Subject: New four side moulder for joinery shops

We supply small joinery shops that make skirting, architrave, floorboards and window sections. They ask for a four side moulder that planes or profiles all four faces of a sawn board in one pass. We expect to sell 120 a year.

Finished sizes run from 30 to 160 mm wide and 12 to 90 mm thick, with up to 5 mm to come off each face. The shortest pieces are 600 mm. Feed should adjust from 6 to 18 m/min, with knife marks no more than 2 mm apart at 10 m/min. Width and thickness must be set from the front and return to a size within 0.1 mm.

Our customers own cutterheads with a 40 mm bore and a 125 mm cutting circle. Their profile heads for the top and edges reach 140 mm at the deepest point of the profile.

The machine gets a floor space of 3.8 by 1.6 m. Boards are loaded by hand, so the bed may be no higher than 900 mm. A 3 t forklift sets it down, and it should weigh less than 2,500 kg. The shops have 400 V three-phase at 50 Hz, fused at 80 A, air at 6 bar, and extraction hoses of 120 mm. It will run one shift a day among dust and chips.

All cutters must stand still within 10 seconds of a stop, also after a power cut. Covers over the cutters must need a tool to open.

Our works is a small machine builder. It has no press tools or die-casting dies, and fitters with a crane build each machine singly.

Regards,
Product manager, joinery machines

---

**1. Speed and cut set the drives**

One knife always stands slightly proud and leaves the visible marks. At 10 m/min, 2 mm marks need 10,000 / 2 = 5,000 rpm. A two-pole motor coupled directly gives 2,910 rpm and 3.4 mm marks, so it loses. I use flat belts on 170 and 80 mm pulleys: 2,910 × 170 / 80 = 6,180 rpm, about 6,100 after creep. Marks are then 1.6 mm apart and the 125 mm circle cuts at 40 m/s. A 7.5 kW head pushes with 7,500 / 40 = 190 N.

**2. Five heads, reference faces first**

Four heads would do four faces, but a single top head would have to rough 5 mm and leave the show face in the same cut. I use two top heads, one to rough and one to finish. The order is:

- bottom, for the reference face
- right, for the reference edge at the fence
- left, for the width
- first and second top, for the thickness

The tops get 7.5 kW each and the others 5.5 kW. The supply carries 2 × 14 + 3 × 10.5 + 7.5 for the feed + 1.1 for the lift = 68 A. Spindles are started one at a time.

**3. One cartridge for every spindle**

All five spindles use the same design of 90 mm barrel, so bearings are fitted and run in on the bench. A matched 7008 pair sits at the tool. A 6008 floats at the rear under a wave spring, so heat can lengthen the shaft. The spindle is 42CrMo4 with the 40 mm arbor. With 190 N at the middle of a top head, 121 mm from the front bearing, the overhang bends FL³/3EI = 0.004 mm.

Barrels move 35 mm along horizontal spindles and 45 mm along vertical ones. The bottom and left spindles have left-hand nose threads, because they cut in the opposite sense.

**4. A cast base with every slide on it**

A welded frame would need many separate blocks for dovetails, ledges and way seats. At 120 a year a pattern is justified, so the base is grey iron with 14 mm walls, ribs and a front bay for the side units.

The top slides travel 100 mm on 60° dovetails. Their crank works through a 5:1 worm and a 4 mm lead, giving 0.8 mm a turn. The left carriage travels 155 mm at 3 mm a turn. Each slide and carriage has a counter and a lock lever at the front. Side motors hang beside their spindles and end about 100 mm above the floor, which lets the bed stay at 810 mm.

**5. Feed wheels on their own beam**

Wheels mounted singly on the base would need eight adjustments for each thickness. One beam on two columns carries them all. The heads stay on the base, so the beam's bending never reaches the cut.

- **Pressure:** springs would press harder the further a wheel lifts. A 40 mm air cylinder gives 707 N at 6 bar. Through levers of 110 and 72 mm that is 1,080 N at the wheel.
- **Roller shaft:** if the outer wheel carried it all, 126 mm from the bearing, this pressure alone would put 51 MPa of bending in the 30 mm journal.
- **Beam:** eight rollers lift with 8.6 kN. The 140 × 8 mm box bends about 0.3 mm (5FL³/384EI over 1,935 mm).
- **Columns:** the infeed column takes 4.7 of the eight loads. Taken at 296 mm from its axis, the middle of a wheel pair, that is 1.5 kN m, or 87 MPa at its 60 mm spigot, in S355.
- **Spacing:** the widest gap between rollers is 450 mm, so a 600 mm piece always touches one.
- **Wheels:** toothed wheels run only before the top heads, which cut their marks away. Polyurethane tyres follow. The two narrow wheels beside the left head are 15 mm wide, so only 6 mm of key drives each. When the wheel slips, that is 0.5 × 1,080 × 70 / 17.5 = 2,160 N on 3 × 6 mm, or 120 MPa, in C45.
- **Drive:** a line shaft turns eight 30:1 worm boxes. Telescopic cardans let the wheels lift. The 3 kW motor gives 20 N m × 30 × 0.7 / 0.07 m = 6 kN of pull.

**6. Infeed that sets the first cuts**

The table swings on two parallel 80 mm links, which keep it level. A hand wheel moves it through 0 to 10 mm of cut, and the infeed fence has the same range. Table plate and bed plates are chromed C45, 10 mm thick. The table plate is 1,255 mm long, which supports a board by hand and still fits the floor space.

**7. Hands, chips and dust**

Spring-applied brakes work without current. A top drive has about 0.15 kg m² at its motor, so it stops in 0.15 × 305 / 17 N m = 2.7 s. Each top door has a latch, a safety sensor and an M6 screw with 14 turns of thread to undo. Side caps and the bottom nose cover are screwed on.

Four hoods and a chute in the base end in five 120 mm outlets. A labyrinth cap at the tool end protects each spindle's bearings, and wipers protect the slides.

**Making**

- **Base, feet, table, slides, carriages, posts:** sand-cast grey iron with 1° draft and 3 mm of stock on most machined faces. Base and table are stress relieved before the portal mill.
- **Roller arms, motor arms, links, rear caps:** sand-cast ductile iron, for the bending in their slimmer sections.
- **Hoods, doors, hood caps:** sand-cast A356, with faced seats under the screws.
- **Top chipbreakers:** investment-cast 42CrMo4 with a hardened sole.
- **Spindles and barrels:** turned and ground. A barrel's outside is ground first and then runs in a steady while the bearing seats at each end are ground, so they run true to it.
- **Cutterheads:** C45 with M2 knives. Wedge gibs tighten outward, and a rib on each gib sits in a groove in the knife.
- **Beam:** welded S235, drilled afterwards so that distortion doesn't move the holes.
- **Spindle belt guards, wheel guard and cabinet:** 2 mm sheet, laser-cut and folded, so no press tools.
- **Wipers:** 5 mm polyurethane sheet, cut by water jet, so no cutting die.
- **Bought:** motors, worm boxes, cardans, cylinders, bearings, belts, counters and switchgear.

**Assembly**

1. Bolt the feet, with lift screws and worm boxes, and the fork pads under the base.
2. Fit the bed roller, then slide both side units in from behind.
3. Lower the bottom unit down its dovetail and fit the infeed table.
4. Fit bed plates and fences.
5. Lower the top units before the beam closes the way above them.
6. Fit side heads and hoods, then columns, beam, posts, arms and feed drive.
7. Fit top hoods and heads, the hold-down, covers, rear tube and cabinet. Test earthing and stops.

**Check against the brief**

- **30–160 × 12–90 mm:** met, as the slides cover 25–180 × 10–110 mm. The tightest corner is a 140 mm profile head on the left spindle at a finished width of 30 mm. Feed wheels 20 mm wide would leave it only 0.5 mm, so the two narrow ones are 15 mm wide, which leaves 0.5 + 5 = 5.5 mm. Below about 50 mm wide, the wheels on the other six shafts must be moved next to the fence.
- **5 mm off each face:** met in travel. All feed wheels hang at one height, so their 10 mm lift limits the two top heads to 8 mm together. Power in hardwood at full width is to be tested.
- **600 mm pieces:** contact met, pull missed at full power. One roller pulls about 0.5 × 1,080 = 540 N. Both top heads can be cutting at that moment, with 380 N plus friction, so this is to be tested. A bed friction of 0.2 makes it 380 + 0.2 × 1,080 = 596 N, and a lone piece can stall. Short pieces must be fed end to end, so that the wheels on the next piece push too. Behind the last goes a waste board at least 1.1 m long, which spans three wheel gaps (450 + 445 + 144 = 1,039 mm) and so has three wheels pulling it while both top heads cut. Whether the shops can work this way must be asked of the product manager, and the point stays open until the answer is in.
- **6–18 m/min:** the top end is met, with 21 m/min at 50 Hz. Motor cooling at 6 m/min is to be tested.
- **Knife marks:** met by calculation, 1.6 mm.
- **Setting from the front:** met for width and thickness. The right spindle's height is set with a spanner from behind. Repeating within 0.1 mm is to be tested.
- **Customers' heads:** met but for thin boards, with about 150 mm of room round the top and side spindles. On boards under 15 mm thick, a 140 mm top head can't be set back over the fence. At 12 mm it reaches down to 12 - 7.5 = 4.5 mm above the bed, so the fence's notches, now 7 mm above it, must be cut deeper than that before release. A 140 mm head won't pass the 131 mm opening of a side hood, so the hood comes off first.
- **Floor space:** met, 3,340 × 1,360 mm.
- **Bed height:** met, 810 mm.
- **Mass and forklift:** estimated at 2,000 kg; to be weighed and lifted.
- **80 A supply:** met when running, 68 A. Starting current is to be tested.
- **Air and extraction:** met, with wheel force worked at 6 bar and 120 mm outlets.
- **Stop within 10 s:** 2.7 s by estimate; to be tested with the heaviest heads.
- **Covers need a tool:** met. Only the top doors have sensors; the side caps and nose cover rely on their screws. A spindle can so start with its cutter bare, and safe starting is missed: the two side hoods, two side caps and nose cover must get safety sensors too, on a relay with 3 + 5 = 8 two-channel inputs. Still to be worked out are seats for the five sensors clear of the chips, the way of their cables, which on the left must follow the carriage, and room for the relay and its terminals. The model below has none of this, and can't be released without it.
- **Dust over one shift a day:** to be tested.
- **120 a year without press tools or dies:** met for the metal parts and the wipers. The tyres and top chipbreakers need moulds.

design.py (build123d, millimetres) builds the pieces and their assembly, and ends with product, the parts list, where each made piece names the folder of its shop programs. Its other words: bodies: what moves as one, the first standing still; joins: how the copies of a body hold; joints: a tree, each at 0 in the pose drawn; stops: copies that meet at the end of a range; loops: pins that close a linkage; couples: gears, screws, belts and cables; followers: pushed along until they touch; springs: their two ends; order: each copy with the way it comes from, and how far; show: about six seconds of the product at work; yearly: how many are made in a year; spec: the ratings, loads, sizes and flows of such a product; drives: what moves each axis; tools: tool points with their payload; harnesses: wires and cables with their ends, holds and runs, cut to length. Part 1 of 8:

FILE: design.py
"""Five-spindle four side moulder for timber to 180 x 110. The timber runs from +x to -x."""

from contextlib import contextmanager, nullcontext
from math import acos, atan2, copysign, cos, degrees, dist, hypot, radians, sin, tan

from build123d import *


# Timber as set, and the datums
BED_Z, BED_T, FENCE_Y, FENCE_H = 810, 10, 195, 20
TIMBER_W, TIMBER_T, FIRST_CUT = 100, 40, 2
THICKNESS_RANGE = (10 - TIMBER_T, 110 - TIMBER_T)
BEAM_RANGE = (THICKNESS_RANGE[0] - 3, THICKNESS_RANGE[1] + 3)  # to the stops behind the limit switches
WIDTH_RANGE = (TIMBER_W - 180, TIMBER_W - 25)
PLAY, TIGHT = 0.05, 0.04  # of running fits and press fits, on the shaft
DRAFT, STOCK = 1, 3  # of sand castings
SPOT_D, SPOT_DEEP = 13, 1.5  # spot faces under M6 heads on a cast skin
EDGE = 0.5  # chamfer of the cut edges that a hand meets
DUCT_D = 120
LOCK_OPEN = -90

# Base, feet and bed
BASE_L, BASE_D, BASE_Z, BASE_TOP, WALL = 2520, 260, 250, BED_Z - BED_T, 14
BAY_X, BAY_Y = (1186, 1714), -120
REAR_PAD_Y, EARTH_AT, CHUTE_AT = BASE_D + 4, (2165, 400), (2165, 500)
LIFTING_HOLES = [(520, 130), (1712, 70)]
BAY_COVER_X, BAY_COVER_Z = (1270, 1642), (318, 538)
BAY_SCREWS = [(x, z) for x in (1284, 1628) for z in (333, 523)]
FOOT_X, FOOT_W, FOOT_L, FOOT_H, FOOT_WALL = (0, 1935), 150, 800, 140, 10
FOOT_SCREWS = [(x, y) for x in (35, 115) for y in (150, 220)]
LEVEL_SCREWS = [(FOOT_W / 2, 75), (FOOT_W / 2, FOOT_L - 45)]
PAD_X, PAD_W, PAD_Z = (811, 1813), 242, 112
PAD_SCREWS = [(x, y) for x in (-48, 48) for y in (45, 215)]
TIE_Y, TIE_W, TIE_H = 755, 80, 60
TIE_SCREWS = [(x, TIE_Y) for x in (35, 115)]
BED_JOINT_X = BAY_X[0]
BED_SCREWS = [(x, y) for x in (50, 620, 1140, 1212, 1700) for y in (40, 165)]
SHORT_FENCE_SCREWS = [(x, FENCE_Y + 22) for x in (1690, 1730)]
FENCE_SCREWS = [(x, FENCE_Y + 17) for x in (60, 440, 820, 1205, 1455)] + SHORT_FENCE_SCREWS
GUIDE_SCREWS, PRESSER_SCREWS = [(400, 40), (800, 40)], [(1520, 35), (1768, 35)]
BED_ROLLER_X, BED_ROLLER_D, BED_ROLLER_PROUD = 350, 80, 0.15
BED_ROLLER_Z = BED_Z + BED_ROLLER_PROUD - BED_ROLLER_D / 2
SUPPORT_RING = (17, 24, 1.5)  # DIN 988, between the base's wall and the roller's front bearing
BED_ROLLER_Y, AXLE_THROW = [WALL + SUPPORT_RING[2] + y for y in (0, 176)], 0.5
AXLE_AT, AXLE_SCREW = (BED_ROLLER_X + AXLE_THROW, BED_ROLLER_Z), (BED_ROLLER_X + AXLE_THROW, BASE_D - WALL / 2)
OIL_X, OIL_HOLE_Y = 1710, (115, 145)
PUMP_AT, PUMP_SCREWS, PUMP_OUTLET = (2050, 390), [(-40, 82), (40, 82)], (-62, -20, -50)
NAME_PLATE_AT = (2366, 458)

# Spindle cartridge: z runs from the tool shoulder toward the tool
CUT_D, ARBOR_D, BARREL_D = 125, 40, 90
TOOL_ROOM = 150  # round the top and side spindles, for moulding heads to 145
LONG_HEAD, SHORT_HEAD = 180, 120
BOTTOM_HEAD, BOTTOM_SET_BACK = 190, 5  # it spans the rough timber
BARREL_Z = (-263, -19)
BEARING_Z = (-39, -54, -247)
CAP_CIRCLE = 79
EAR_R, EAR_ANGLE = 100, 115
GUIDE_SCREW_Z, GUIDE_SCREW_SEAT = -150, 59.5
HORIZONTAL_AXIAL, VERTICAL_AXIAL = (-30, 5), (-40, 5)
SPINDLE_PULLEY_D, MOTOR_PULLEY_D, BELT_W, BELT_T = 80, 170, 40, 2.5
PULLEY_Z, BELT_Z = (-364, -277), {"horizontal": -330, "vertical": -338}
SPINDLE_RPM = 6100
SPINDLES = {"bottom": -1, "right": 1, "left": -1, "first top": 1, "second top": 1}  # the sense in which each cuts against the feed
GIB_SCREW_R, GIB_SCREW_PITCH = 36, 60
DRILL_FLAT_W, GIB_SCREW_FLAT = 12, 42  # flats on which the drills start

# Horizontal units: x and z of each spindle; most other sizes count from its tool shoulder, but the lock rods' heights from the floor
TOPS, TOP_X, TOP_Z = ("first top", "second top"), (1055, 595), BED_Z + TIMBER_T + CUT_D / 2
BOTTOM_X, BOTTOM_Z, BOTTOM_RANGE = 1820, BED_Z - CUT_D / 2, (-15, 2)
LOCK_X, TOP_LOCK_Z, BOTTOM_LOCK_Z, LOCK_COLLAR, LOCK_TIP, LOCK_GROOVE = 70, 567, 466, 12, 10, 6
LOCK_RODS = [(x + LOCK_X, TOP_LOCK_Z) for x in TOP_X] + [(BOTTOM_X + LOCK_X, BOTTOM_LOCK_Z)]
WAY_HALF, WAY_H, SLIDE_HALF, SLIDE_BACK, SLIDE_Z = 85, 20, 120, 112, (-450, -120)
SLIDE_GIB_SCREWS = [(77.5, z) for z in (-420, -303, -186)]
SLIDE_NIPPLE, SLIDE_WIPER_SCREWS = (97, -245), [(x, 96) for x in (-55, 55)]
RISE_Y, LEDGE_Z, LEDGE_HALF, SETTING_Z = 340, (213, 245), 46, 184
MOTOR_DROP, MOTOR_PLATE_Y = 300, (360, 375)
MOTOR_PLATE_SCREWS = [(x, z) for x in (-106, 106) for z in (-436, -164)]
MOTOR_JACK_Z = -474
BELT_GUARD_SCREWS = [(y, -175) for y in (250, 320)]
BRACKET_T, BRACKET_SCREWS = 20, [(x, 102) for x in (-18, 18)]
NOSE_SCREWS, NOSE_FOOT_T = [(x, -92) for x in (-45, 45)], 6

# Top hoods, from the tool shoulder
HOOD_HALF, HOOD_Y, HOOD_Z, HOOD_WALL = 92, (-187, 40), (-50, 160), 6
SPOUT_END, SPOUT_TILT = (-68, -82, 350), 24
HOOD_SCREWS = [(53 * cos(radians(a)), 53 * sin(radians(a))) for a in (30, 150, 210, 330)]
DOOR_Y, DOOR_HINGE, DOOR_LATCH = (-194, -188), (107, -191), (-70, 72)
DOOR_SCREW, DOOR_SCREW_L = (-79, 25), 20
DOOR_SENSOR = (-79, 43)
SHOE_SCREW, SHOE_HALF, SHOE_TOP, SHOE_RANGE = (-116, -107), 80, 141, (-3, 3)
SHOE_GIB_SCREWS = [(-128, 38 * k - 12) for k in range(4)]
SHOE_BOLTS, SHOE_CAP_SCREWS = [(-171, y) for y in (-175, -21)], [(-149, y) for y in (-167, -47)]
BREAKER_PIVOT, BREAKER_STOP, BREAKER_SWING = (99, -36), (103, -12), 15
BREAKER_SPRING, BREAKER_TOP = (83, -90), -26

# Side units: sizes count from the tool shoulder
LEFT_X, RIGHT_X, SIDE_Z = 1342, 1568, BED_Z - 5
LEFT_Y, RIGHT_Y, RIGHT_RANGE = FENCE_Y - TIMBER_W - CUT_D / 2, FENCE_Y + CUT_D / 2, (-2, 30)
SIDE_WAY_HALF, SIDE_WAY_GAP, SIDE_WAY_L, SIDE_WAY_Z = 105, 78, 540, (-133, -15)
LEFT_WAY_Y, RIGHT_WAY_Y = -250, -190
SIDE_WAY_SCREWS = [(x, y) for x in (-96, 96) for y in (180, 410)]
WAY_COVER_L, WAY_COVER_SCREWS = {"left": 55, "right": 189}, [(x, y) for x in (-92, 92) for y in (28, 160)]
STOP_Y, STOP_Z, STOP_SEAT = {"left": 270, "right": 340}, -57, -91.5
END_PLATE_T, END_PLATE_SCREWS = 20, [(x, z) for x in (-30, 45) for z in (-34, -65)]
SIDE_SHAFT_Z, SIDE_LOCK_X, BARREL_LOCK_Z = -125, 64, -177
REAR_LOCK_Z = -172  # the right barrel is locked from behind
LEFT_REACH, RIGHT_REACH, SIDE_MOTOR_Z = 425, 210, -372
MOTOR_ARM_SCREWS = [(x, z) for x in (-58, 58) for z in (-224, -201)]
EAR_AT = (EAR_R * cos(radians(EAR_ANGLE)), EAR_R * sin(radians(EAR_ANGLE)))
SEAT_SCREWS = [(x, -110) for x in (-30, 30)]
LEFT_HOOD_SCREWS = [(-100, -123), (-72, -164), (-25, -196), (66, -140)]
RIGHT_HOOD_Y, RIGHT_HOOD_SCREWS = 272, [(x, y) for x in (-96, 96) for y in (5, 62)]
SIDE_HOOD_TOP, CAP_FLANGE_T, CAP_SCREWS = 142, 5, [(x, -45) for x in (-66, 66)]
FINGER_PIVOT, FINGER_STOP, FINGER_SWING = (122, 38), (100, 38), 12

# Beam and lift
BEAM_X, BEAM_Y, BEAM_Z, BEAM_W, BEAM_WALL = (-10, 2214), 400, 1138, 140, 8
COLUMN_IN_FOOT, COLUMN_D, COLUMN_Z = 62, 70, (330, 1036)
COLUMN_X = [x + COLUMN_IN_FOOT for x in FOOT_X]
COLUMN_BOLTS = [(x, y) for x in (-47, 47) for y in (-47, 47)]
GUIDE_Z, GUIDE_BOLTS = (490, 750), [(x, z) for x in (-32, 32) for z in (-34, 18)]
LIFT_Z, LIFT_PAD_Z, LIFT_SCREW_D, LIFT_LEAD = 75, 152, 24, 5
BEAM_SENSORS, BEAM_SENSOR_SCREWS = [(x - 58, 386) for x in TOP_X], [(0, -12), (0, 4)]
STOP_BOX_X, STOP_BOX_SCREWS = 100, [(0, -48), (0, 48)]

# Feed: each post's x, and on which sides it has a wheel of which kind
POSTS = {278: {-1: "rubber", 1: "rubber"}, 728: {1: "rubber"}, 1317: {-1: "narrow", 1: "narrow"}, 1790: {-1: "steel", 1: "steel"}, 2148: {-1: "single"}}
WHEEL_D, WHEEL_W, WHEEL_BORE, WHEEL_SEAT = 140, 50, 35, 110
ARM_L, ARM_Y, ARM_SWING, POST_HALF = 72, 265, 8, 37.5
WHEEL_Z = BED_Z + TIMBER_T + WHEEL_D / 2 - 2
ROLLER_X = [x + side * ARM_L for x, sides in POSTS.items() for side in sides]
POST_BOLTS = [(x, z) for x in (-22, 22) for z in (180, 260)]
ROD_EYE, TRUNNION = (97, 82), (71, 232)  # from the arm's pivot
FORK_SCREWS = [(y, 264) for y in (-8, 8)]
CARDAN_Y, FEED_BOX_Y, RAIL_Z = (383, 563), 660, (WHEEL_Z + 84, WHEEL_Z + 100)
LINE_BEARING_X, FEED_BELT_X, FEED_PULLEY_D = 2185, 2262, 125
FEED_PLATE_T, FEED_TAKE_UP = 12, (-15, 25)  # the motor slides across the beam to tension its belt
FEED_MOTOR_AT = (2222, 450, BEAM_Z + BEAM_W / 2 + FEED_PLATE_T + 100)
FEED_PLATE_BOLTS = [(FEED_MOTOR_AT[0] - x, 385) for x in (24, 240)]
FEED_MOTOR_BOLTS = [(FEED_MOTOR_AT[0] - x, FEED_MOTOR_AT[1] + y) for x in (63, 203) for y in (-80, 80)]  # IEC 100L feet
GUARD_POSTS = list(POSTS)[-2:]
WHEEL_GUARD_X, WHEEL_GUARD_SCREWS = (1700, 2260), [(x + dx, 1032) for x in GUARD_POSTS for dx in (-18, 18)]
HOLD_DOWN_X, HOLD_DOWN_Y, HOLD_DOWN_SCREWS = 1515, 112, [(0, -28), (0, 28)]
STEM_AT, STEM_L, STEM_SCREW_AT = (31, 0), 387, (56, 0)

# Infeed table
TABLE_X, TABLE_Y, TABLE_TOP = (1895, 3105), (-13, 236), BED_Z - FIRST_CUT - BED_T
LINK_X, LINK_Z, LINK_L, LINK_ANGLE, LINK_RANGE = (2082, 2440), 652, 80, 60, (-3, 10)
LINK_TIP = (LINK_L * cos(radians(LINK_ANGLE)), LINK_L * sin(radians(LINK_ANGLE)))
HAND_WHEEL_AT, HAND_WHEEL_D = (2575, 90, 548), 180
TABLE_PLATE_SCREWS = [(x, y) for x in (1930, 2260, 2700, 3070) for y in (30, 165)]
INFEED_FENCE_END, INFEED_FENCE_RANGE = 3330, (-2, 8)
INFEED_FENCE_SCREWS = [(x, FENCE_Y + 22) for x in (2000, 2420, 3040)]
SHELF_X, TABLE_SHELF_HALF, TABLE_SHELF_Y, HOLDER_CLAMP_Y = (2025, 2325), 56, -160, -60

# Cabinet
CABINET_X, CABINET_Y, CABINET_Z, PANEL_Z, PANEL_LEAN, SHEET = (2488, 2940), (240, 470), (695, 1372), 1145, 50, 2
CABINET_ARM_BOLTS, CABINET_BOLTS = [(x, 655) for x in (2290, 2385, 2480)], [(x, y) for x in (2514, 2914) for y in (286, 362)]
BUTTON_PITCH, BUTTON_ROWS = 46, (48, 112, 176)

# Services
AIR_UNIT_AT, AIR_UNIT_SCREWS, GAUGE_AT = (352, 1125), [(0, -24), (0, 24)], (-27, 4)
PRESSURE_SWITCH_D, PRESSURE_SWITCH_L = 24, 38
MANIFOLD_X, MANIFOLD_SCREWS = 1545, [(0, -15), (0, 15)]
SLIDE_TIES = [(440, 490), (405, 740)]
OIL_RISER_X = 1682
OIL_UNDER_X, OIL_ACROSS, OIL_RISER_Z = 1915, (1790, BASE_D + 16), (370, 640)  # the oil tube's ties
LUG_T = 1

# Bought units. Worm boxes: centre distance, axis to feet, height, length, side face, hub, bore, worm bore, screw circle, screw, spigot
WORM_BOX = {
    20: (20, 28, 62, 56, 20, 44, 12, 10, 44, 5, 32),
    30: (30, 40, 97, 80, 29, 63, 14, 11, 65, 6, 55),
    40: (40, 50, 121.5, 100, 36.5, 78, 18, 14, 75, 6, 60),
    50: (50, 60, 144, 120, 43.5, 92, 25, 19, 85, 8, 70),
}
AXIAL_WORM_X, SETTING_OFFSET, LINK_SHAFT_AT = EAR_AT[0] - WORM_BOX[20][0], WORM_BOX[30][0], (BEAM_Y + WORM_BOX[40][0], LIFT_Z)
# IEC motors: over the fins, length, axis to terminal box top, box, shaft, its length, its thread, flange, its thickness, circle, hole, spigot
MOTOR = {
    71: (138, 273, 112, 80, 14, 30, 5, 105, 11, 85, 6, 70),
    100: (196, 312, 150, 105, 28, 60, 10, 0, 0, 0, 0, 0),
    112: (220, 332, 164, 112, 28, 60, 10, 160, 15, 130, 8, 110),
    132: (258, 410, 188, 120, 38, 80, 12, 300, 14, 265, 15, 230),
}
GEAR_HEAD, BRAKE_FRAMES = {71: 60}, (112, 132)
# Glands: thread, its length, spanner size, height, bore as tightened, grams, name as sold
GLANDS = {
    "Sensor gland": (12, 6, 15, 20, 5.4, 12, "nickel-plated dome gland M12 x 1.5, for cable 3 to 6.5 mm, IP68"),
    "Lift gland": (16, 6, 20, 22, 8.2, 20, "nickel-plated dome gland M16 x 1.5, for cable 5 to 9 mm, IP68"),
    "Beam gland": (16, 8, 20, 22, 7.5, 21, "nickel-plated dome gland M16 x 1.5, long thread, for control cable 5 to 9 mm, IP68"),
    "Earth gland": (16, 8, 20, 22, 7.5, 21, "nickel-plated dome gland M16 x 1.5, long thread, for cable 5 to 9 mm, IP68"),
    "Motor gland": (16, 6, 20, 22, 9.8, 20, "nickel-plated dome gland M16 x 1.5, for cable 6 to 10 mm, IP68"),
    "Top motor gland": (20, 6, 24, 24, 11.6, 30, "nickel-plated dome gland M20 x 1.5, for cable 7 to 13 mm, IP68"),
    "Feed gland": (20, 8, 24, 24, 8.7, 34, "EMC dome gland M20 x 1.5, for screened cable 7 to 13 mm, IP68"),
    "Supply gland": (40, 8, 46, 38, 25.4, 130, "nickel-plated dome gland M40 x 1.5, for cable 19 to 28 mm, IP68"),
    "Conduit gland": (50, 8, 60, 44, 48, 240, "straight conduit gland M50 x 1.5, for flexible conduit of 40 bore"),
}
GLAND_PITCH = 1.5
# DIN 6885 keys by shaft: width, height, depth in the shaft
KEY = {11: (4, 4, 2.5), 12: (4, 4, 2.5), 14: (5, 5, 3), 18: (6, 6, 3.5), 19: (6, 6, 3.5), 20: (6, 6, 3.5), 25: (8, 7, 4), 28: (8, 7, 4), 30: (8, 7, 4), 35: (10, 8, 5), 38: (10, 8, 5)}
PITCH = {3: 0.5, 4: 0.7, 5: 0.8, 6: 1, 8: 1.25, 10: 1.5, 12: 1.75, 16: 2, 20: 2.5}
CLEAR = {3: 3.4, 4: 4.5, 5: 5.5, 6: 6.6, 8: 9, 10: 11, 12: 13.5}
FLATS = {6: 10, 8: 13, 10: 16, 12: 18, 16: 24, 20: 30}
SOCKET = {3: 2.5, 4: 3, 5: 4, 6: 5, 8: 6, 10: 8, 12: 10}
CAP_HEAD = {4: 7, 5: 8.5, 6: 10, 8: 13, 10: 16, 12: 18}
COUNTERBORE = {5: 9.5, 6: 11, 8: 14, 10: 17, 12: 20}

WHITE, TEAL, RED, BLUE = "#ecebe6 paint", "#1f7480 paint", "#d8303a paint", "#4b6f85 paint"
BLACK, BRIGHT, CHROME = "blackened steel", "steel", "chrome"
IRON, DUCTILE, S235, S355 = "cast iron", "ductile iron", "mild steel S235", "structural steel S355"
C45, DC01, A356, BRONZE = "steel C45", "steel DC01", "aluminium A356", "bronze CuSn12"
CUT, KEEP = Mode.SUBTRACT, Mode.INTERSECT
X, Y, Z = Vector(1, 0, 0), Vector(0, 1, 0), Vector(0, 0, 1)
WAY, ALL = {"x": X, "y": Y, "z": Z}, (-4000, 4000)


# ---------------------------------------------------------------- Features
# Each works on the open BuildPart. Across an axis, points are (y, z) for x, (x, z) for y and (x, y) for z.


def across(axis, at):
    return {"x": Plane.YZ.offset(at), "y": Plane.XZ.offset(-at), "z": Plane.XY.offset(at)}[axis]


def pull(sketch, axis, span, mode):
    extrude(sketch.sketch, span[1] - span[0], dir=WAY[axis], mode=mode)


def block(x, y, z, mode=Mode.ADD):
    with Locations((min(x), min(y), min(z))):
        Box(abs(x[1] - x[0]), abs(y[1] - y[0]), abs(z[1] - z[0]), align=Align.MIN, mode=mode)


def prism(axis, outline, span, mode=Mode.ADD):
    """An outline pulled along an axis; a corner's third number is its radius."""
    with BuildSketch(across(axis, span[0])) as sketch:
        Polygon(*[p[:2] for p in outline], align=None)
        for u, v, r in (p for p in outline if len(p) == 3):
            fillet(sketch.vertices().sort_by_distance((u, v, 0))[0], r)
    pull(sketch, axis, span, mode)


def rod(axis, at, d, span, mode=Mode.ADD):
    with BuildSketch(across(axis, span[0])) as sketch:
        with Locations(*(at if isinstance(at, list) else [at])):
            Circle(d / 2)
    pull(sketch, axis, span, mode)


def bore(axis, at, d, span):
    rod(axis, at, d, span, CUT)


def slot(axis, a, b, width, span, mode=CUT):
    with BuildSketch(across(axis, span[0])) as sketch:
        with Locations(((a[0] + b[0]) / 2, (a[1] + b[1]) / 2)):
            SlotCenterToCenter(dist(a, b), width, rotation=degrees(atan2(b[1] - a[1], b[0] - a[0])))
    pull(sketch, axis, span, mode)


def flats(size, sides, span, mode=Mode.ADD):
    with BuildSketch(across("z", span[0])) as sketch:
        RegularPolygon(size / 2, sides, major_radius=False)
    pull(sketch, "z", span, mode)


def wrap(axis, a, ra, b, rb, span, mode=Mode.ADD):
    """The outline of a belt round two circles."""
    way, spread = atan2(b[1] - a[1], b[0] - a[0]), acos((ra - rb) / dist(a, b))
    corners = [(c[0] + r * cos(way + s * spread), c[1] + r * sin(way + s * spread)) for c, r, s in ((a, ra, -1), (b, rb, -1), (b, rb, 1), (a, ra, 1))]
    with BuildSketch(across(axis, span[0])) as sketch:
        with BuildLine():
            Line(corners[0], corners[1])
            ThreePointArc(corners[1], (b[0] + rb * cos(way), b[1] + rb * sin(way)), corners[2])
            Line(corners[2], corners[3])
            ThreePointArc(corners[3], (a[0] - ra * cos(way), a[1] - ra * sin(way)), corners[0])
        make_face()
    pull(sketch, axis, span, mode)


def turned(profile, mode=Mode.ADD):
    """A closed profile of (r, z), revolved about z."""
    with BuildSketch(Plane.XZ) as sketch:
        Polygon(*[p[:2] for p in profile], align=None)
        for u, v, r in (p for p in profile if len(p) == 3):
            fillet(sketch.vertices().sort_by_distance((u, v, 0))[0], r)
    revolve(sketch.sketch, Axis.Z, mode=mode)


def stepped(start, *steps, hole=0, edge=0.5):
    """A round piece along z from start, through steps of (diameter, end), with both ends chamfered."""
    profile, z = [], start
    for d, end in steps:
        profile, z = profile + [(d / 2, z), (d / 2, end)], end
    first, last = profile[0][0], profile[-1][0]
    turned([(hole / 2, start), (first - edge, start), (first, start + edge), *profile[1:-1], (last, z - edge), (last - edge, z), (hole / 2, z)])


def spindled(start, *steps, edge=0.5):
    """A shaft along z from start, through steps of (diameter, end) or, if threaded, (diameter, end, pitch).

    Its corners are chamfered, and a thread has a lead-in at a free end and a relief at a shoulder.
    """
    radii, profile = [0, *[step[0] / 2 for step in steps], 0], [(0, start)]
    for (d, end, *pitch), before, after in zip(steps, radii, radii[2:]):
        r, deep = d / 2, 0.7 * pitch[0] if pitch else edge
        for z, way, beside in ((start, 1, before), (end, -1, after)):
            if r - beside > deep:
                corner = [(r - deep, z), (r, z + way * deep)]
            elif r > beside:
                corner = [(beside, z), (r, z + way * max(deep, 1))]
            elif pitch and beside > r:
                corner = [(r - deep, z), (r - deep, z + way * 2 * pitch[0]), (r, z + way * (2 * pitch[0] + deep))]
            else:
                corner = [(r, z)]
            profile += [p for p in corner[::way] if p not in profile]
        start = end
    turned([*profile, (0, start)])


def eased_bore(d, span, edge=0.5):
    """A bore along z with both mouths chamfered."""
    r, (a, b) = d / 2, span
    turned([(0, a), (r + edge, a), (r, a + edge), (r, b - edge), (r + edge, b), (0, b)], CUT)


def seat_bore(d, mouth, floor, edge=0.5):
    """A seat along z with its mouth chamfered."""
    turned([(0, mouth), (d / 2 + edge, mouth), (d / 2, mouth + copysign(edge, floor - mouth)), (d / 2, floor), (0, floor)], CUT)


def spanner_flats(size, sides, span):
    """Flats on a round end, with a corner toward +x."""
    with BuildSketch(across("z", span[0])) as waste:
        with PolarLocations(size, sides, 180 / sides):
            Rectangle(size, 2 * size)
    pull(waste, "z", span, CUT)


def faced(way, at, **within):
    """Takes off what lies beyond a plane, within spans of x, y and z if given."""
    block(*[(at, way.dot(WAY[axis]) * ALL[1]) if way.dot(WAY[axis]) else within.get(axis, ALL) for axis in "xyz"], CUT)


def broken(axis, corner, inward, span):
    """Chamfers a stretch of the edge that runs along an axis; inward: the sides on which its metal lies."""
    (u, v), (du, dv) = corner, inward
    prism(axis, [(u, v), (u + du * EDGE, v), (u, v + dv * EDGE)], span, CUT)


def between(span, middles, half):
    """The stretches of a span that lugs at these places leave free."""
    ends = sorted([*span, *[middle + side * half for middle in middles for side in (-1, 1)]])
    return zip(ends[::2], ends[1::2])


def facing(shape, way):
    return [face for face in shape.faces().filter_by(GeomType.PLANE) if face.normal_at().dot(way) > 0.9999]


@contextmanager
def drafted(axis, parting, edge=0, true_at=None, mode=Mode.ADD):
    """What is built within tapers away from the parting. Its sizes hold there, or at true_at; edge rounds its far ends."""
    with BuildPart(mode=Mode.PRIVATE) as form:
        yield
    for way in (WAY[axis], -WAY[axis]):
        neutral = Plane(WAY[axis] * (parting if true_at is None else true_at), z_dir=way)
        with BuildPart(mode=Mode.PRIVATE) as half:
            add(form.part)
            faced(-way, parting)
        for lump in half.solids():
            lump = lump.draft([face for face in lump.faces() if all(abs(face.normal_at(k, k).dot(way)) < 1e-6 for k in (0.3, 0.6))], neutral, DRAFT)
            add(lump.fillet(edge, [line for face in facing(lump, way) for line in face.edges()]) if edge else lump, mode=mode)


def cored(axis, outline, span, r=5, mode=CUT):
    """A room that a sand core leaves, with all its corners rounded."""
    with BuildPart(mode=Mode.PRIVATE) as room:
        prism(axis, [(*p, 2 * r)[:3] for p in outline], span)
        fillet([line for sense in (-1, 1) for face in facing(room.part, WAY[axis] * sense) for line in face.edges()], r)
    add(room.part, mode=mode)


def countersinks(points, d, top, depth):
    """For ISO 10642 screws, downward from z = top."""
    with Locations(*[(x, y, top) for x, y in points]):
        CounterSinkHole(CLEAR[d] / 2, 1.12 * d, depth, 90)


def keyseat(d, middle, length):
    width, _, deep = KEY[d]
    slot("x", (0, middle - (length - width) / 2), (0, middle + (length - width) / 2), width, (d / 2 - deep, d / 2 + 2))


def keyway(d, span):
    width, high, deep = KEY[d]
    block((0, d / 2 + high - deep + 0.3), (-width / 2, width / 2), span, CUT)


def ring_of(circle, count=4, start=45, centre=(0, 0)):
    return [(centre[0] + circle / 2 * cos(radians(start + 360 * k / count)), centre[1] + circle / 2 * sin(radians(start + 360 * k / count))) for k in range(count)]


def shifted(points, du, dv=0):
    return [(p[0] + du, p[1] + dv, *p[2:]) for p in points]


def mirrored(half):
    """A whole outline from its right half."""
    return half + [(-p[0], *p[1:]) for p in reversed(half)]


def oblong(u, v, r):
    return [(u[0], v[0], r), (u[1], v[0], r), (u[1], v[1], r), (u[0], v[1], r)]


def swung(point, pivot, angle):
    u, v, a = point[0] - pivot[0], point[1] - pivot[1], radians(angle)
    return pivot[0] + u * cos(a) - v * sin(a), pivot[1] + u * sin(a) + v * cos(a)


def folded(path, t):
    """The section of a bent sheet that lies to the left of a path; a corner's third number is its inside radius, else t."""
    ways = [atan2(b[1] - a[1], b[0] - a[0]) for a, b in zip(path, path[1:])]
    near, far = [], []
    for p, before, after in zip(path, ways[:1] + ways, ways + ways[-1:]):
        turn = atan2(sin(after - before), cos(after - before))
        reach, way, r = t / cos(turn / 2), before + turn / 2, p[2] if len(p) == 3 else t
        radii = ((), ()) if turn == 0 else ((r + t,), (r,)) if turn > 0 else ((r,), (r + t,))
        near.append((*p[:2], *radii[0]))
        far.append((p[0] - reach * sin(way), p[1] + reach * cos(way), *radii[1]))
    return near + far[::-1]


# ---------------------------------------------------------------- List of pieces

PIECES = {}


def made(name, material, finish, **more):
    """Enters the piece whose function follows in the list of pieces."""
    PIECES[name] = {"folder": name.lower().replace(" ", "_").replace("-", "_"), "material": material, "finish": finish, **more}
    return lambda make: make


def bought(name, sold_as, material, finish, grams, **more):
    PIECES[name] = {"bought": sold_as, "material": material, "finish": finish, "grams": grams, **more}
    return lambda make: make


def thread(male, d, span, pitch=None, at=(0, 0), axis="z"):
    ends = [{"x": [s, *at], "y": [at[0], s, at[1]], "z": [*at, s]}[axis] for s in span]
    return {"male": male, "d": d, "pitch": pitch or PITCH[d], "from": ends[0], "to": ends[1]}


# ---------------------------------------------------------------- Standard parts


def make_cap_screw(d, length):
    with BuildPart() as screw:
        stepped(-length, (d, 0), (CAP_HEAD[d], d), edge=0.6)
        flats(SOCKET[d], 6, (0.45 * d, d), CUT)
    return screw.part


def make_hex_bolt(d, length):
    with BuildPart() as bolt:
        stepped(-length, (d, 1), edge=0.6)
        flats(FLATS[d], 6, (0, {8: 5.3, 10: 6.4, 12: 7.5}[d]))
    return bolt.part


def make_button_screw(d, length):
    r = {3: 2.85, 4: 3.8, 5: 4.75, 6: 5.25, 8: 7}[d]
    with BuildPart() as screw:
        turned([(0, -length), (d / 2, -length), (d / 2, 0), (r, 0), (r, 0.08 * d), (0.9 * r, 0.22 * d), (0.42 * r, 0.55 * d), (0, 0.55 * d)])
        flats(0.6 * d, 6, (0.2 * d, d), CUT)
    return screw.part


def make_sunk_screw(d, length):
    with BuildPart() as screw:
        turned([(0, -length), (d / 2, -length), (d / 2, -0.62 * d), (1.12 * d, 0), (0, 0)])
        flats(0.6 * d, 6, (-0.44 * d, 0), CUT)
    return screw.part


def make_set_screw(d, length):
    with BuildPart() as screw:
        stepped(-length, (d, 0), edge=0.1 * d)
        flats(d / 2, 6, (-min(d, length) / 2, 0), CUT)
    return screw.part


def make_nut(d):
    with BuildPart() as nut:
        flats(FLATS[d], 6, (0, {6: 5.2, 8: 6.8, 10: 8.4, 12: 10.8, 16: 14.8, 20: 18}[d]))
        bore("z", (0, 0), d, (0, d))
    return nut.part


def make_lock_nut(d):
    """With a nylon insert."""
    with BuildPart() as nut:
        add(make_nut(d))
        stepped(1, (FLATS[d] - 1, {10: 11.4, 12: 14.4, 16: 19.6}[d]), hole=d)
    return nut.part


@bought("Stop nut", "self-locking flange nut M16, DIN 6927", "steel", "zinc steel", 48, threads=[thread(False, 16, (0, 16))])
def make_stop_nut():
    with BuildPart() as nut:
        stepped(0, (34.5, 3))
        flats(FLATS[16], 6, (0, 16))
        bore("z", (0, 0), 16, (0, 16))
    return nut.part


THRUST_NUT_H = 9


@bought("Thrust nut", "self-locking slotted shaft nut M25 x 1.5, 38 x 9", "steel", "zinc steel", 40, threads=[thread(False, 25, (0, THRUST_NUT_H), 1.5)])
def make_thrust_nut():
    with BuildPart() as nut:
        stepped(0, (38, THRUST_NUT_H), hole=25)
        with PolarLocations(19, 4):
            Box(4, 5, 40, mode=CUT)
    return nut.part


LEVEL_PAD_D, LEVEL_PAD_T, FOOT_SOLE = 60, 6, 2  # the feet stand on the pads, clear of the floor


@bought("Levelling foot", "levelling foot M16 x 25 with hexagon socket, locking patch and swivel steel pad 60, 25 kN", "steel", "zinc steel", 210, threads=[thread(True, 16, (LEVEL_PAD_T + 1, LEVEL_PAD_T + 25))])
def make_levelling_foot():
    with BuildPart() as level:
        stepped(0, (LEVEL_PAD_D, LEVEL_PAD_T), (16, LEVEL_PAD_T + 25), edge=1)
        flats(8, 6, (LEVEL_PAD_T + 17, LEVEL_PAD_T + 25), CUT)
    return level.part


def make_dry_bush(d, length):
    return make_ring(d, d + 3, length)


def make_spring_pin(d, length):
    """With its slot closed, as fitted."""
    with BuildPart() as pin:
        stepped(0, (d, length), hole=0.6 * d, edge=0.1 * d)
    return pin.part


GUIDE_SCREW_L, DOG_D = 20, 6


@bought("Guide screw", "socket cap screw M8 x 20 with dog point, class 12.9", "steel", BLACK, 13, threads=[thread(True, 8, (0, DOG_D - GUIDE_SCREW_L))])
def make_guide_screw():
    with BuildPart() as screw:
        stepped(-GUIDE_SCREW_L, (DOG_D - 2 * PLAY, DOG_D - GUIDE_SCREW_L), (8, 0), (CAP_HEAD[8], 8), edge=0.4)
        flats(SOCKET[8], 6, (3.6, 8), CUT)
    return screw.part


@bought("Gib screw", "slotted pan screw with large head DIN 921 M5 x 16", "steel", BLACK, 6, threads=[thread(True, 5, (0, -16))])
def make_gib_screw():
    with BuildPart() as screw:
        stepped(-16, (5, 0), (16, 3.5), edge=0.6)
        block((-8, 8), (-0.6, 0.6), (2, 3.5), CUT)
    return screw.part


@bought("Grease nipple", "straight grease nipple to DIN 71412, M6 x 1", "zinc steel", "zinc steel", 3.1, threads=[thread(True, 6, (-5.5, 0))])
def make_grease_nipple():
    with BuildPart() as nipple:
        turned([(1.25, -5.5), (2.4, -5.5), (3, -4.9), (3, 3), (2.45, 4.4), (2.45, 5.8), (3.25, 6.8), (3.25, 7.9), (1.6, 10.5), (0, 10.5), (0, 3), (1.25, 3)])
        flats(7, 6, (0, 3))
        bore("z", (0, 0), 2.5, (0, 3))
    return nipple.part


@bought("Oil fitting", "push-in pneumatic fitting M5, 4 mm tube, straight, 10 bar", "brass", "nickel", 7.7, threads=[thread(True, 5, (0, -4))])
def make_oil_fitting():
    with BuildPart() as fitting:
        stepped(-4, (5, 0), (9.8, 14.5), (5.9, 15.6), (8, 16.7), edge=0.3)
        flats(10, 6, (0, 4))
        bore("z", (0, 0), 2.5, (-4, 4))
        bore("z", (0, 0), 4.2, (1.7, 16.7))
    return fitting.part


def make_key(width, high, length):
    with BuildPart() as key:
        slot("x", (0, (width - length) / 2), (0, (length - width) / 2), width, (0, high), Mode.ADD)
    return key.part


def make_ring(hole, outside, width):
    with BuildPart() as ring:
        rod("z", (0, 0), outside, (0, width))
        bore("z", (0, 0), hole, (0, width))
    return ring.part


BEARING = {6004: (20, 27, 42, 12), 6006: (30, 38, 55, 13), 6008: (40, 49, 68, 15), 7008: (40, 49, 68, 15)}  # bore, inner ring, outside, width
THRUST = {51104: (20, 35, 10), 51105: (25, 42, 11)}
COLLAR = {12: (22, 20), 16: (28, 24)}  # DIN 705 B, 12 wide: outside, length of its cross pin


def make_inner_ring(number):
    hole, split, _, width = BEARING[number]
    with BuildPart() as ring:
        stepped(0, (split, width / 3), (split + 2, 2 * width / 3), (split, width), hole=hole, edge=0.2)
    return ring.part


def make_outer_ring(number):
    _, split, outside, width = BEARING[number]
    with BuildPart() as ring:
        stepped(0, (outside, width), hole=split + 0.1, edge=0.3)
        bore("z", (0, 0), split + 2.1, (width / 3 - PLAY, 2 * width / 3 + PLAY))
    return ring.part


def make_shaft_washer(number):
    hole, outside, high = THRUST[number]
    return make_ring(hole, outside, high / 2)


def make_housing_washer(number):
    hole, outside, high = THRUST[number]
    return make_ring(hole + 1, outside, high / 2)


def make_set_collar(d):
    with BuildPart() as collar:
        stepped(0, (COLLAR[d][0], 12), hole=d)
        bore("x", (0, 6), 4, (-d, d))
    return collar.part


def clamping_lever(length, hub, high, d, stud=0):
    with BuildPart() as lever:
        for x, z, w, h in [(0, 0.7, 0.62, 0.5), (0.3, 0.86, 0.54, 0.42), (0.65, 1.15, 0.64, 0.44), (1, 1.37, 0.68, 0.4)]:
            with BuildSketch(Plane((x * length, 0, z * high), x_dir=(0, 1, 0), z_dir=(1, 0, 0))):
                Ellipse(w * hub / 2, h * hub / 2)
        loft()
        turned([(0, 0), (0.38 * hub, 0), (0.38 * hub, high / 4), (hub / 2, high / 4), (0.44 * hub, high, 2), (0, high)])
        if stud:
            stepped(-stud, (d, 1))
        else:
            bore("z", (0, 0), d, (0, 1.6 * d))
    return lever.part


@bought("Lock lever", "tapped clamping lever M12 left-hand, lever 108 mm", "zinc", "black paint", 230, threads=[thread(False, 12, (0, 19))])
def make_lock_lever():
    return clamping_lever(108, 28, 41, 12)


@bought("Rod lever", "clamping lever with bore 12 and cross hole, lever 108 mm", "zinc", "black paint", 230)
def make_rod_lever():
    with BuildPart() as lever:
        add(make_lock_lever())
        bore("y", (0, 5), 4, (-14, 14))
    return lever.part


@bought("Barrel lever", "clamping lever with bore 8 and cross hole, lever 63 mm", "zinc", "black paint", 75)
def make_barrel_lever():
    with BuildPart() as lever:
        add(clamping_lever(63, 20, 28, 8))
        bore("y", (0, 4), 3, (-10, 10))
    return lever.part


@bought("Holder lever", "flat clamping lever M10 x 45, lever 92 mm", "zinc", "black paint", 150, threads=[thread(True, 10, (0, -45))])
def make_holder_lever():
    return clamping_lever(92, 24, 22, 10, stud=45)


def star_knob(d, high):
    with BuildPart() as knob:
        with BuildSketch(Plane.XY.offset(high / 2)) as star:
            Circle(d / 2)
            with PolarLocations(0.56 * d, 7):
                Circle(0.15 * d, mode=CUT)
            fillet(star.vertices(), 0.06 * d)
        extrude(amount=high / 2)
        turned([(0, 0), (9, 0), (9, high / 4), (0.36 * d, high / 2), (0, high / 2)])
        bore("z", (0, 0), 10, (0, 14))
    return knob.part


@bought("Roller knob", "star knob 40, M10 bush", "PA6-GF30", "black plastic", 25, threads=[thread(False, 10, (0, 14))])
def make_roller_knob():
    return star_knob(42, 26)


@bought("Shoe knob", "star knob 50, bush 10 with cross hole", "PA6-GF30", "black plastic", 42)
def make_shoe_knob():
    with BuildPart() as knob:
        add(star_knob(52, 30))
        bore("y", (0, 4), 3, (-9, 9))
    return knob.part


COUNTER = "mechanical position counter 48 x 68, bore 20"


@bought("Counter case", COUNTER, "PA6", "#f0642d plastic", 80)
def make_counter_case():
    with BuildPart() as case:
        prism("z", oblong((-24, 24), (-25, 45), 7), (0, 32))
        prism("x", [(45, 22), (45, 32), (33, 32)], (-24, 24), CUT)  # sloping brow
        block((-15, 15), (44, 45), (8, 19), CUT)  # window
        rod("z", (0, 30), 6, (-6, 0))  # torque pin
        bore("z", (0, 0), 26.2, (0, 32))
    return case.part


@bought("Counter hub", COUNTER, "steel", BLACK, 45, threads=[thread(False, 5, (10, 15), at=(0, 36.5), axis="x")])
def make_counter_hub():
    with BuildPart() as hub:
        stepped(0.1, (26, 32.1), (30, 41), hole=20)
        bore("x", (0, 36.5), 5, (0, 15))
    return hub.part


# ---------------------------------------------------------------- Motors and worm boxes


def motor_front(frame):
    """Where its finned frame begins."""
    over, flange, thick = MOTOR[frame][0], *MOTOR[frame][7:9]
    return -0.19 * over - thick - GEAR_HEAD.get(frame, 0) if flange else -0.14 * over


MOTOR_FOOT = 14
MOTOR_TAILS = 70  # from a terminal box's gland to its board


def motor_terminals(frame):
    entry = motor_entry(frame)
    return entry - X * copysign(MOTOR_TAILS, entry.X)


def motor_entry(frame):
    """The mouth of the gland on its terminal box."""
    box_top, box = MOTOR[frame][2:4]
    return Vector((box / 2 + 20) * (-1 if frame == 112 else 1), box_top - 23, round(motor_front(frame) - (0.28 if frame == 100 else 0.6) * box))


def make_motor_case(frame, gland):
    """The shaft's shoulder lies on z = 0 and the terminal box faces +y."""
    over, length, box_top, box, shaft, _, _, flange, thick, circle, hole, spigot = MOTOR[frame]
    front, back, entry = motor_front(frame), 0.42 * over - length, motor_entry(frame)
    with BuildPart() as case:
        with BuildSketch(Plane.XY.offset(back)):
            Circle(0.43 * over)
            with PolarLocations(0.45 * over, 36 if frame == 100 else 24):
                Rectangle(0.09 * over, 0.02 * over)
        extrude(amount=front - back - 0.06 * over)  # finned frame
        turned([(0, -length), (0.4 * over, -length), (over / 2, 0.12 * over - length, 0.1 * over), (over / 2, back), (0, back)])  # fan cowl
        for k in (0.12, 0.2, 0.28, 0.36):
            turned([(k * over - 4, -length), (k * over + 4, -length), (k * over + 4, 4 - length), (k * over - 4, 4 - length)], CUT)  # grille
        if frame in BRAKE_FRAMES:
            bore("z", (0, 0), 30, (-length, 8 - length))
            flats(17, 6, (1 - length, 8 - length))  # the nut that sets the brake's air gap
        rod("z", (0, 0), 0.47 * over, (front - 0.06 * over, front))
        prism("y", oblong((-box / 2, box / 2), (front - 1.1 * box, front - 0.1 * box), 8), (0.3 * over, box_top - 8))
        prism("y", oblong((-box / 2 - 1, box / 2 + 1), (front - 1.1 * box - 1, front - 0.1 * box + 1), 9), (box_top - 8, box_top))  # lid
        rod("y", [(x * box, front - z * box) for x in (-0.4, 0.4) for z in (0.2, 1)], 8, (box_top, box_top + 2))
        rod("x", (entry.Y, entry.Z), 22, sorted((0, entry.X)))  # gland
        bore("x", (entry.Y, entry.Z), GLANDS[gland][4], sorted((0, entry.X)))
        prism("y", oblong((3 - box / 2, box / 2 - 3), (front - 1.1 * box + 3, front - 0.1 * box - 3), 5), (over / 2 + 2, box_top - 10), CUT)
        board = motor_terminals(frame)
        block(sorted((board.X, board.X - copysign(20, entry.X))), (over / 2, board.Y + 7), (board.Z - 14, board.Z + 14))  # terminal board
        if flange:
            rod("z", (0, 0), min(flange, 230), (front, 0))
            rod("z", (0, 0), flange, (-thick, 0))
            rod("z", (0, 0), spigot - PLAY, (0, 2.5 if frame == 71 else 3.5))
            bore("z", ring_of(circle), hole, (-thick, 0))
        else:
            turned([(0, front), (0.46 * over, front), (0.42 * over, -10), (0.2 * over, -10), (0.2 * over, -1), (0, -1)])
            for side in (-1, 1):
                block((frame - MOTOR_FOOT, frame), (side * 50, side * 97), (-221, -45))  # feet
                block((50, frame), (side * 50, side * 64), (-221, -45))
                bore("x", [(side * 80, -63), (side * 80, -203)], 12, (frame - MOTOR_FOOT, frame))
                bore("x", [(side * 80, -63), (side * 80, -203)], 22, (35, frame - MOTOR_FOOT))
            rod("x", (0, -115), 20, (-102, -80))
            with Locations((-116, 0, -115)):
                Torus(14, 4)  # lifting eye
        bore("z", (0, 0), shaft + 6.2, (-100, 4))
    return case.part


def make_motor_shaft(frame):
    d, length, tap = MOTOR[frame][4:7]
    width, high, deep = KEY[d]
    with BuildPart() as shaft:
        stepped(-99.9, (d + 6, 0), (d, length))
        slot("x", (0, 5 + width / 2), (0, length - 5 - width / 2), width, (0, d / 2 + high - deep), Mode.ADD)
        bore("z", (0, 0), tap, (length - 2.2 * tap, length))
    return shaft.part


# A spindle motor's brake is spring-applied. Its rectifier hangs on the motor's terminals, so it stops the head within 3 s whenever the contactor opens.
for _name, _frame, _sold_as, _grams in (
    ("Top motor", 132, "IEC brake motor 132S B5, 7.5 kW, 2910 rpm, 400 V, spring brake 17 N m", 52000),
    ("Bottom motor", 132, "IEC brake motor 132S B5, 5.5 kW, 2910 rpm, 400 V, spring brake 17 N m", 46000),
    ("Side motor", 112, "IEC brake motor 112M B14, 5.5 kW, 2890 rpm, 400 V, spring brake 13 N m", 36000),
    ("Feed motor", 100, "IEC foot motor 100L B3, side terminal box, 3 kW, 1430 rpm, 400 V", 30000),
    ("Lift motor", 71, "coaxial geared motor, flange IEC 71 B14, 0.37 kW, 4 to 1, 343 rpm, 400 V", 8000),
):
    _d, _length, _tap, _, _thick, _circle, _hole = MOTOR[_frame][4:11]
    _shaft_grams = round(0.006 * (100 * (_d + 6) ** 2 + _length * _d**2))
    _tapped = [thread(False, _hole, (0, -_thick), at=p) for p in ring_of(_circle)] if "B14" in _sold_as else []
    bought(f"{_name} case", _sold_as, "aluminium", BLUE, _grams - _shaft_grams, threads=_tapped)
    bought(f"{_name} shaft", _sold_as, C45, BRIGHT, _shaft_grams, threads=[thread(False, _tap, (_length, _length - 2.2 * _tap))])


def worm_set(size):
    worm = 1.6 * WORM_BOX[size][7] + 3
    return worm, 2 * WORM_BOX[size][0] - worm - 0.6


def make_worm_box_case(size):
    """The output runs along z, the worm along y on the -x side."""
    centres, feet, high, long, side, hub, hole, worm, circle, screw, spigot = WORM_BOX[size]
    with BuildPart() as case:
        prism("z", oblong((feet - high, feet), (-long / 2, long / 2), 6), (-side, side))
        rod("z", (0, 0), spigot - PLAY, (0.5 - hub / 2, hub / 2 - 0.5))
        for s in (-1, 1):
            bore("z", ring_of(circle, start=0 if size == 30 else 45), screw, sorted((s * side, s * (side - 2 * screw))))
        bore("z", (0, 0), 1.6 * hole + 0.2, (-hub, hub))
        bore("y", (-centres, 0), 1.6 * worm + 0.2, (-long, long))
        bore("y", (-centres, 0), worm_set(size)[0] + 1, (-centres / 2 - 0.1, centres / 2 + 0.1))
        bore("z", (0, 0), worm_set(size)[1] + 1, (-centres / 5 - 0.1, centres / 5 + 0.1))
        if size == 50:
            bore("x", [(y, z) for y in (-40, 40) for z in (-35, 35)], 8, (feet - high, feet - high + 16))
    return case.part


def make_worm_box_output(size):
    """Hollow, but for the feed box's, which ends in a shaft for its cardan."""
    hub, hole = WORM_BOX[size][5:7]
    steps = [(1.6 * hole, -size / 5), (worm_set(size)[1], size / 5), (1.6 * hole, hub / 2)]
    with BuildPart() as output:
        if size == 50:
            stepped(-hub / 2, *steps, (20 - PLAY, hub / 2 + 30))
            bore("x", (0, hub / 2 + 16), 6, (-10, 10))
        else:
            stepped(-hub / 2, *steps, hole=hole)
            keyway(hole, (-hub, hub))
    return output.part


def make_worm_box_worm(size):
    """Hollow, along its own z; the smallest slides on a hexagon."""
    long, hole = WORM_BOX[size][3], WORM_BOX[size][7]
    with BuildPart() as worm:
        stepped(-long / 2, (1.6 * hole, -size / 2), (worm_set(size)[0], size / 2), (1.6 * hole, long / 2), hole=hole)
        if size == 20:
            flats(hole + 0.1, 6, (-long, long), CUT)
        else:
            keyway(hole, (-long, long))
    return worm.part


WORM_RATIO = {20: 1, 30: 5, 40: 7.5, 50: 30}
for _name, _size, _grams in (("Axial box", 20, 600), ("Setting box", 30, 1200), ("Lift box", 40, 2300), ("Feed box", 50, 3900)):
    _sold_as = f"{'crossed helical' if _size == 20 else 'worm'} gearbox 0{_size}, ratio {WORM_RATIO[_size]}, hollow through input{', output shaft 20' * (_size == 50)}"
    _, _feet, _high, _long, _side, _hub, _hole, _worm, _circle, _screw, _ = WORM_BOX[_size]
    _output_grams, _worm_grams = round(0.009 * _hub * _hole**2), round(0.009 * _long * _worm**2)
    _tapped = [thread(False, _screw, (_side, _side - 2 * _screw), at=p) for p in ring_of(_circle, start=0 if _size == 30 else 45)]
    if _size == 50:
        _tapped = [thread(False, 8, (_feet - _high, _feet - _high + 16), at=(y, z), axis="x") for y in (-40, 40) for z in (-35, 35)]
    bought(f"{_name} case", _sold_as, "aluminium", "light grey paint", _grams - _output_grams - _worm_grams, threads=_tapped)
    bought(f"{_name} output", _sold_as, "cast iron and bronze", BRIGHT, _output_grams)
    bought(f"{_name} worm", _sold_as, "case-hardening steel", BRIGHT, _worm_grams)


# ---------------------------------------------------------------- Base, feet and bed

MOUTH_X, SILL_Z, WAY_SEAT = (BOTTOM_X - 70, BOTTOM_X + 70), 686, SIDE_Z + SIDE_WAY_Z[0]
BASE_STOCK, BASE_SOLE_Y, FOOT_END = 2 * STOCK, (BAY_Y - 2, BASE_D + 2), FOOT_X[1] + FOOT_W
BASE_INSIDE, FLOOR_Z, ROOF_Z = (WALL, BASE_D - WALL), BASE_Z + 20, BASE_TOP - 20
BASE_WAYS = {TOP_X[0]: (400, 750), TOP_X[1]: (400, 750), BOTTOM_X: (268, 600)}
SIDE_WAYS = {LEFT_X: LEFT_WAY_Y, RIGHT_X: RIGHT_WAY_Y}
SIDE_ROOM_HALF = 108  # a side unit passes here
REAR_PADS = [((x - 50, x + 50), (z - 52, z + 48)) for x in COLUMN_X for z in GUIDE_Z] + [((2265, 2505), (630, 680)), ((EARTH_AT[0] - 15, EARTH_AT[0] + 15), (EARTH_AT[1] - 15, EARTH_AT[1] + 15))]
FLOOR_WINDOWS = [(190, 400), (490, 700), (940, 1150), (1240, 1410), (1500, 1670), (1885, 1945)]
REAR_WINDOWS = [((160, 400), (340, 660)), ((735, 885), (340, 660)), ((2290, 2480), (460, 595)), *[((x - SIDE_ROOM_HALF + 1, x + SIDE_ROOM_HALF - 1), (380, WAY_SEAT - 32)) for x in SIDE_WAYS]]
BAY_WINDOW = ((BAY_COVER_X[0] + 30, BAY_COVER_X[1] - 30), (BAY_COVER_Z[0] + 12, BAY_COVER_Z[1] - 12))
LINK_PINS, LINK_PIN_Y, TABLE_BOSS_X = [(x, LINK_Z) for x in LINK_X], 9, BASE_L - 47.5
BASE_FOOT_SCREWS = [p for x in FOOT_X for p in shifted(FOOT_SCREWS, x)] + [p for x in PAD_X for p in shifted(PAD_SCREWS, x)]
BASE_REAR_SCREWS = [p for x in COLUMN_X for z in GUIDE_Z for p in shifted(GUIDE_BOLTS, x, z)] + CABINET_ARM_BOLTS
BASE_WAY_SCREWS = [p for x, front in SIDE_WAYS.items() for p in shifted(SIDE_WAY_SCREWS, x, front)]

BASE_FRONT_SCREWS = {
    8: [p for x in TOP_X for p in shifted(BRACKET_SCREWS, x - SETTING_OFFSET, SETTING_Z)],
    6: shifted(NOSE_SCREWS, BOTTOM_X, BOTTOM_Z) + shifted(PUMP_SCREWS, *PUMP_AT),
}
# The oil tube's mounts: under the sole, under the bottom slide's ledge, and up the back
OIL_TIES_UNDER = {BASE_Z: [(OIL_UNDER_X, y) for y in (30, BASE_D - 30)], LEDGE_Z[0]: [OIL_ACROSS]}
OIL_TIES_BEHIND = [(OIL_RISER_X, z) for z in OIL_RISER_Z]
# Pockets from above, each with its floor: for the bed roller, between the bosses of each link, and at the table screw's boss
BASE_POCKETS = [
    (oblong((BED_ROLLER_X - 54, BED_ROLLER_X + 54), BASE_INSIDE, 13), ROOF_Z - 58),
    *[(oblong((x - 46, x + 46), (30, BASE_D - WALL - 4), 17), LINK_Z - 30) for x in LINK_X],
    (oblong((TABLE_BOSS_X - 40, TABLE_BOSS_X), (HAND_WHEEL_AT[1] - 42, HAND_WHEEL_AT[1] + 42), 17), HAND_WHEEL_AT[2] - 26),
]


def flank(half, high):
    """Half the width of a 60 degree dovetail at a height over its root."""
    return half + high * tan(radians(30))


def way_flanks(x):
    """The sections that are cut from both sides of a dovetail on the base."""
    return [[(x + s * u, BASE_D + v) for u, v in ((flank(WAY_HALF, 1), 1), (WAY_HALF + 25, 1), (WAY_HALF + 25, WAY_H), (flank(WAY_HALF, WAY_H), WAY_H))] for s in (-1, 1)]


def way_seat(x):
    """A side way lies against the left wall of its seat."""
    return [(x - SIDE_WAY_HALF, WAY_SEAT), (x + SIDE_WAY_HALF + 1, WAY_SEAT), (x + SIDE_WAY_HALF + 1, BASE_TOP), (x - SIDE_WAY_HALF, BASE_TOP)]


def base_pattern():
    low, top = BASE_Z - BASE_STOCK, BASE_TOP + BASE_STOCK
    with BuildPart() as pattern:
        with drafted("y", BASE_D, 3, true_at=0):
            prism("y", [(-BASE_STOCK, low), (FOOT_END, low), (FOOT_END, 343, 12), (BASE_L, 425, 12), (BASE_L, 643, 70), (BASE_L + 60, 676), (BASE_L + 60, SILL_Z),
                        (BOTTOM_X, SILL_Z), (BOTTOM_X, top), (-BASE_STOCK, top)], (0, BASE_D))
        with drafted("y", BASE_D, 3, true_at=0):
            prism("y", oblong(BAY_X, (low, top), 3.5), (BAY_Y, 3))
        with drafted("y", BASE_D):
            block((BOTTOM_X, COLUMN_X[1] + 60), (BASE_D - WALL, BASE_D), (SILL_Z, top))  # backs the upper column guide

            # pads, outlet, and the dovetails over the ledges of their screws
            for pad in REAR_PADS:
                prism("y", oblong(*pad, 6), (BASE_D, REAR_PAD_Y + STOCK + 1))
        with drafted("y", BASE_D):
            rod("y", CHUTE_AT, DUCT_D, (BASE_D, BASE_D + 55))
            for x, span in BASE_WAYS.items():
                block((x - WAY_HALF - 16, x + WAY_HALF + 16), (BASE_D, BASE_D + WAY_H + STOCK + 1), span)
                block((x - LEDGE_HALF, x + LEDGE_HALF), (BASE_D, RISE_Y + LEDGE_HALF), (LEDGE_Z[0] - BASE_STOCK, LEDGE_Z[1] + BASE_STOCK))
                prism("x", [(BASE_D, BASE_Z), (BASE_D + 36, BASE_Z), (BASE_D + 18, BASE_Z + 16), (BASE_D + 18, span[0]), (BASE_D, span[0])], (x - LEDGE_HALF, x + LEDGE_HALF))
    return pattern.part
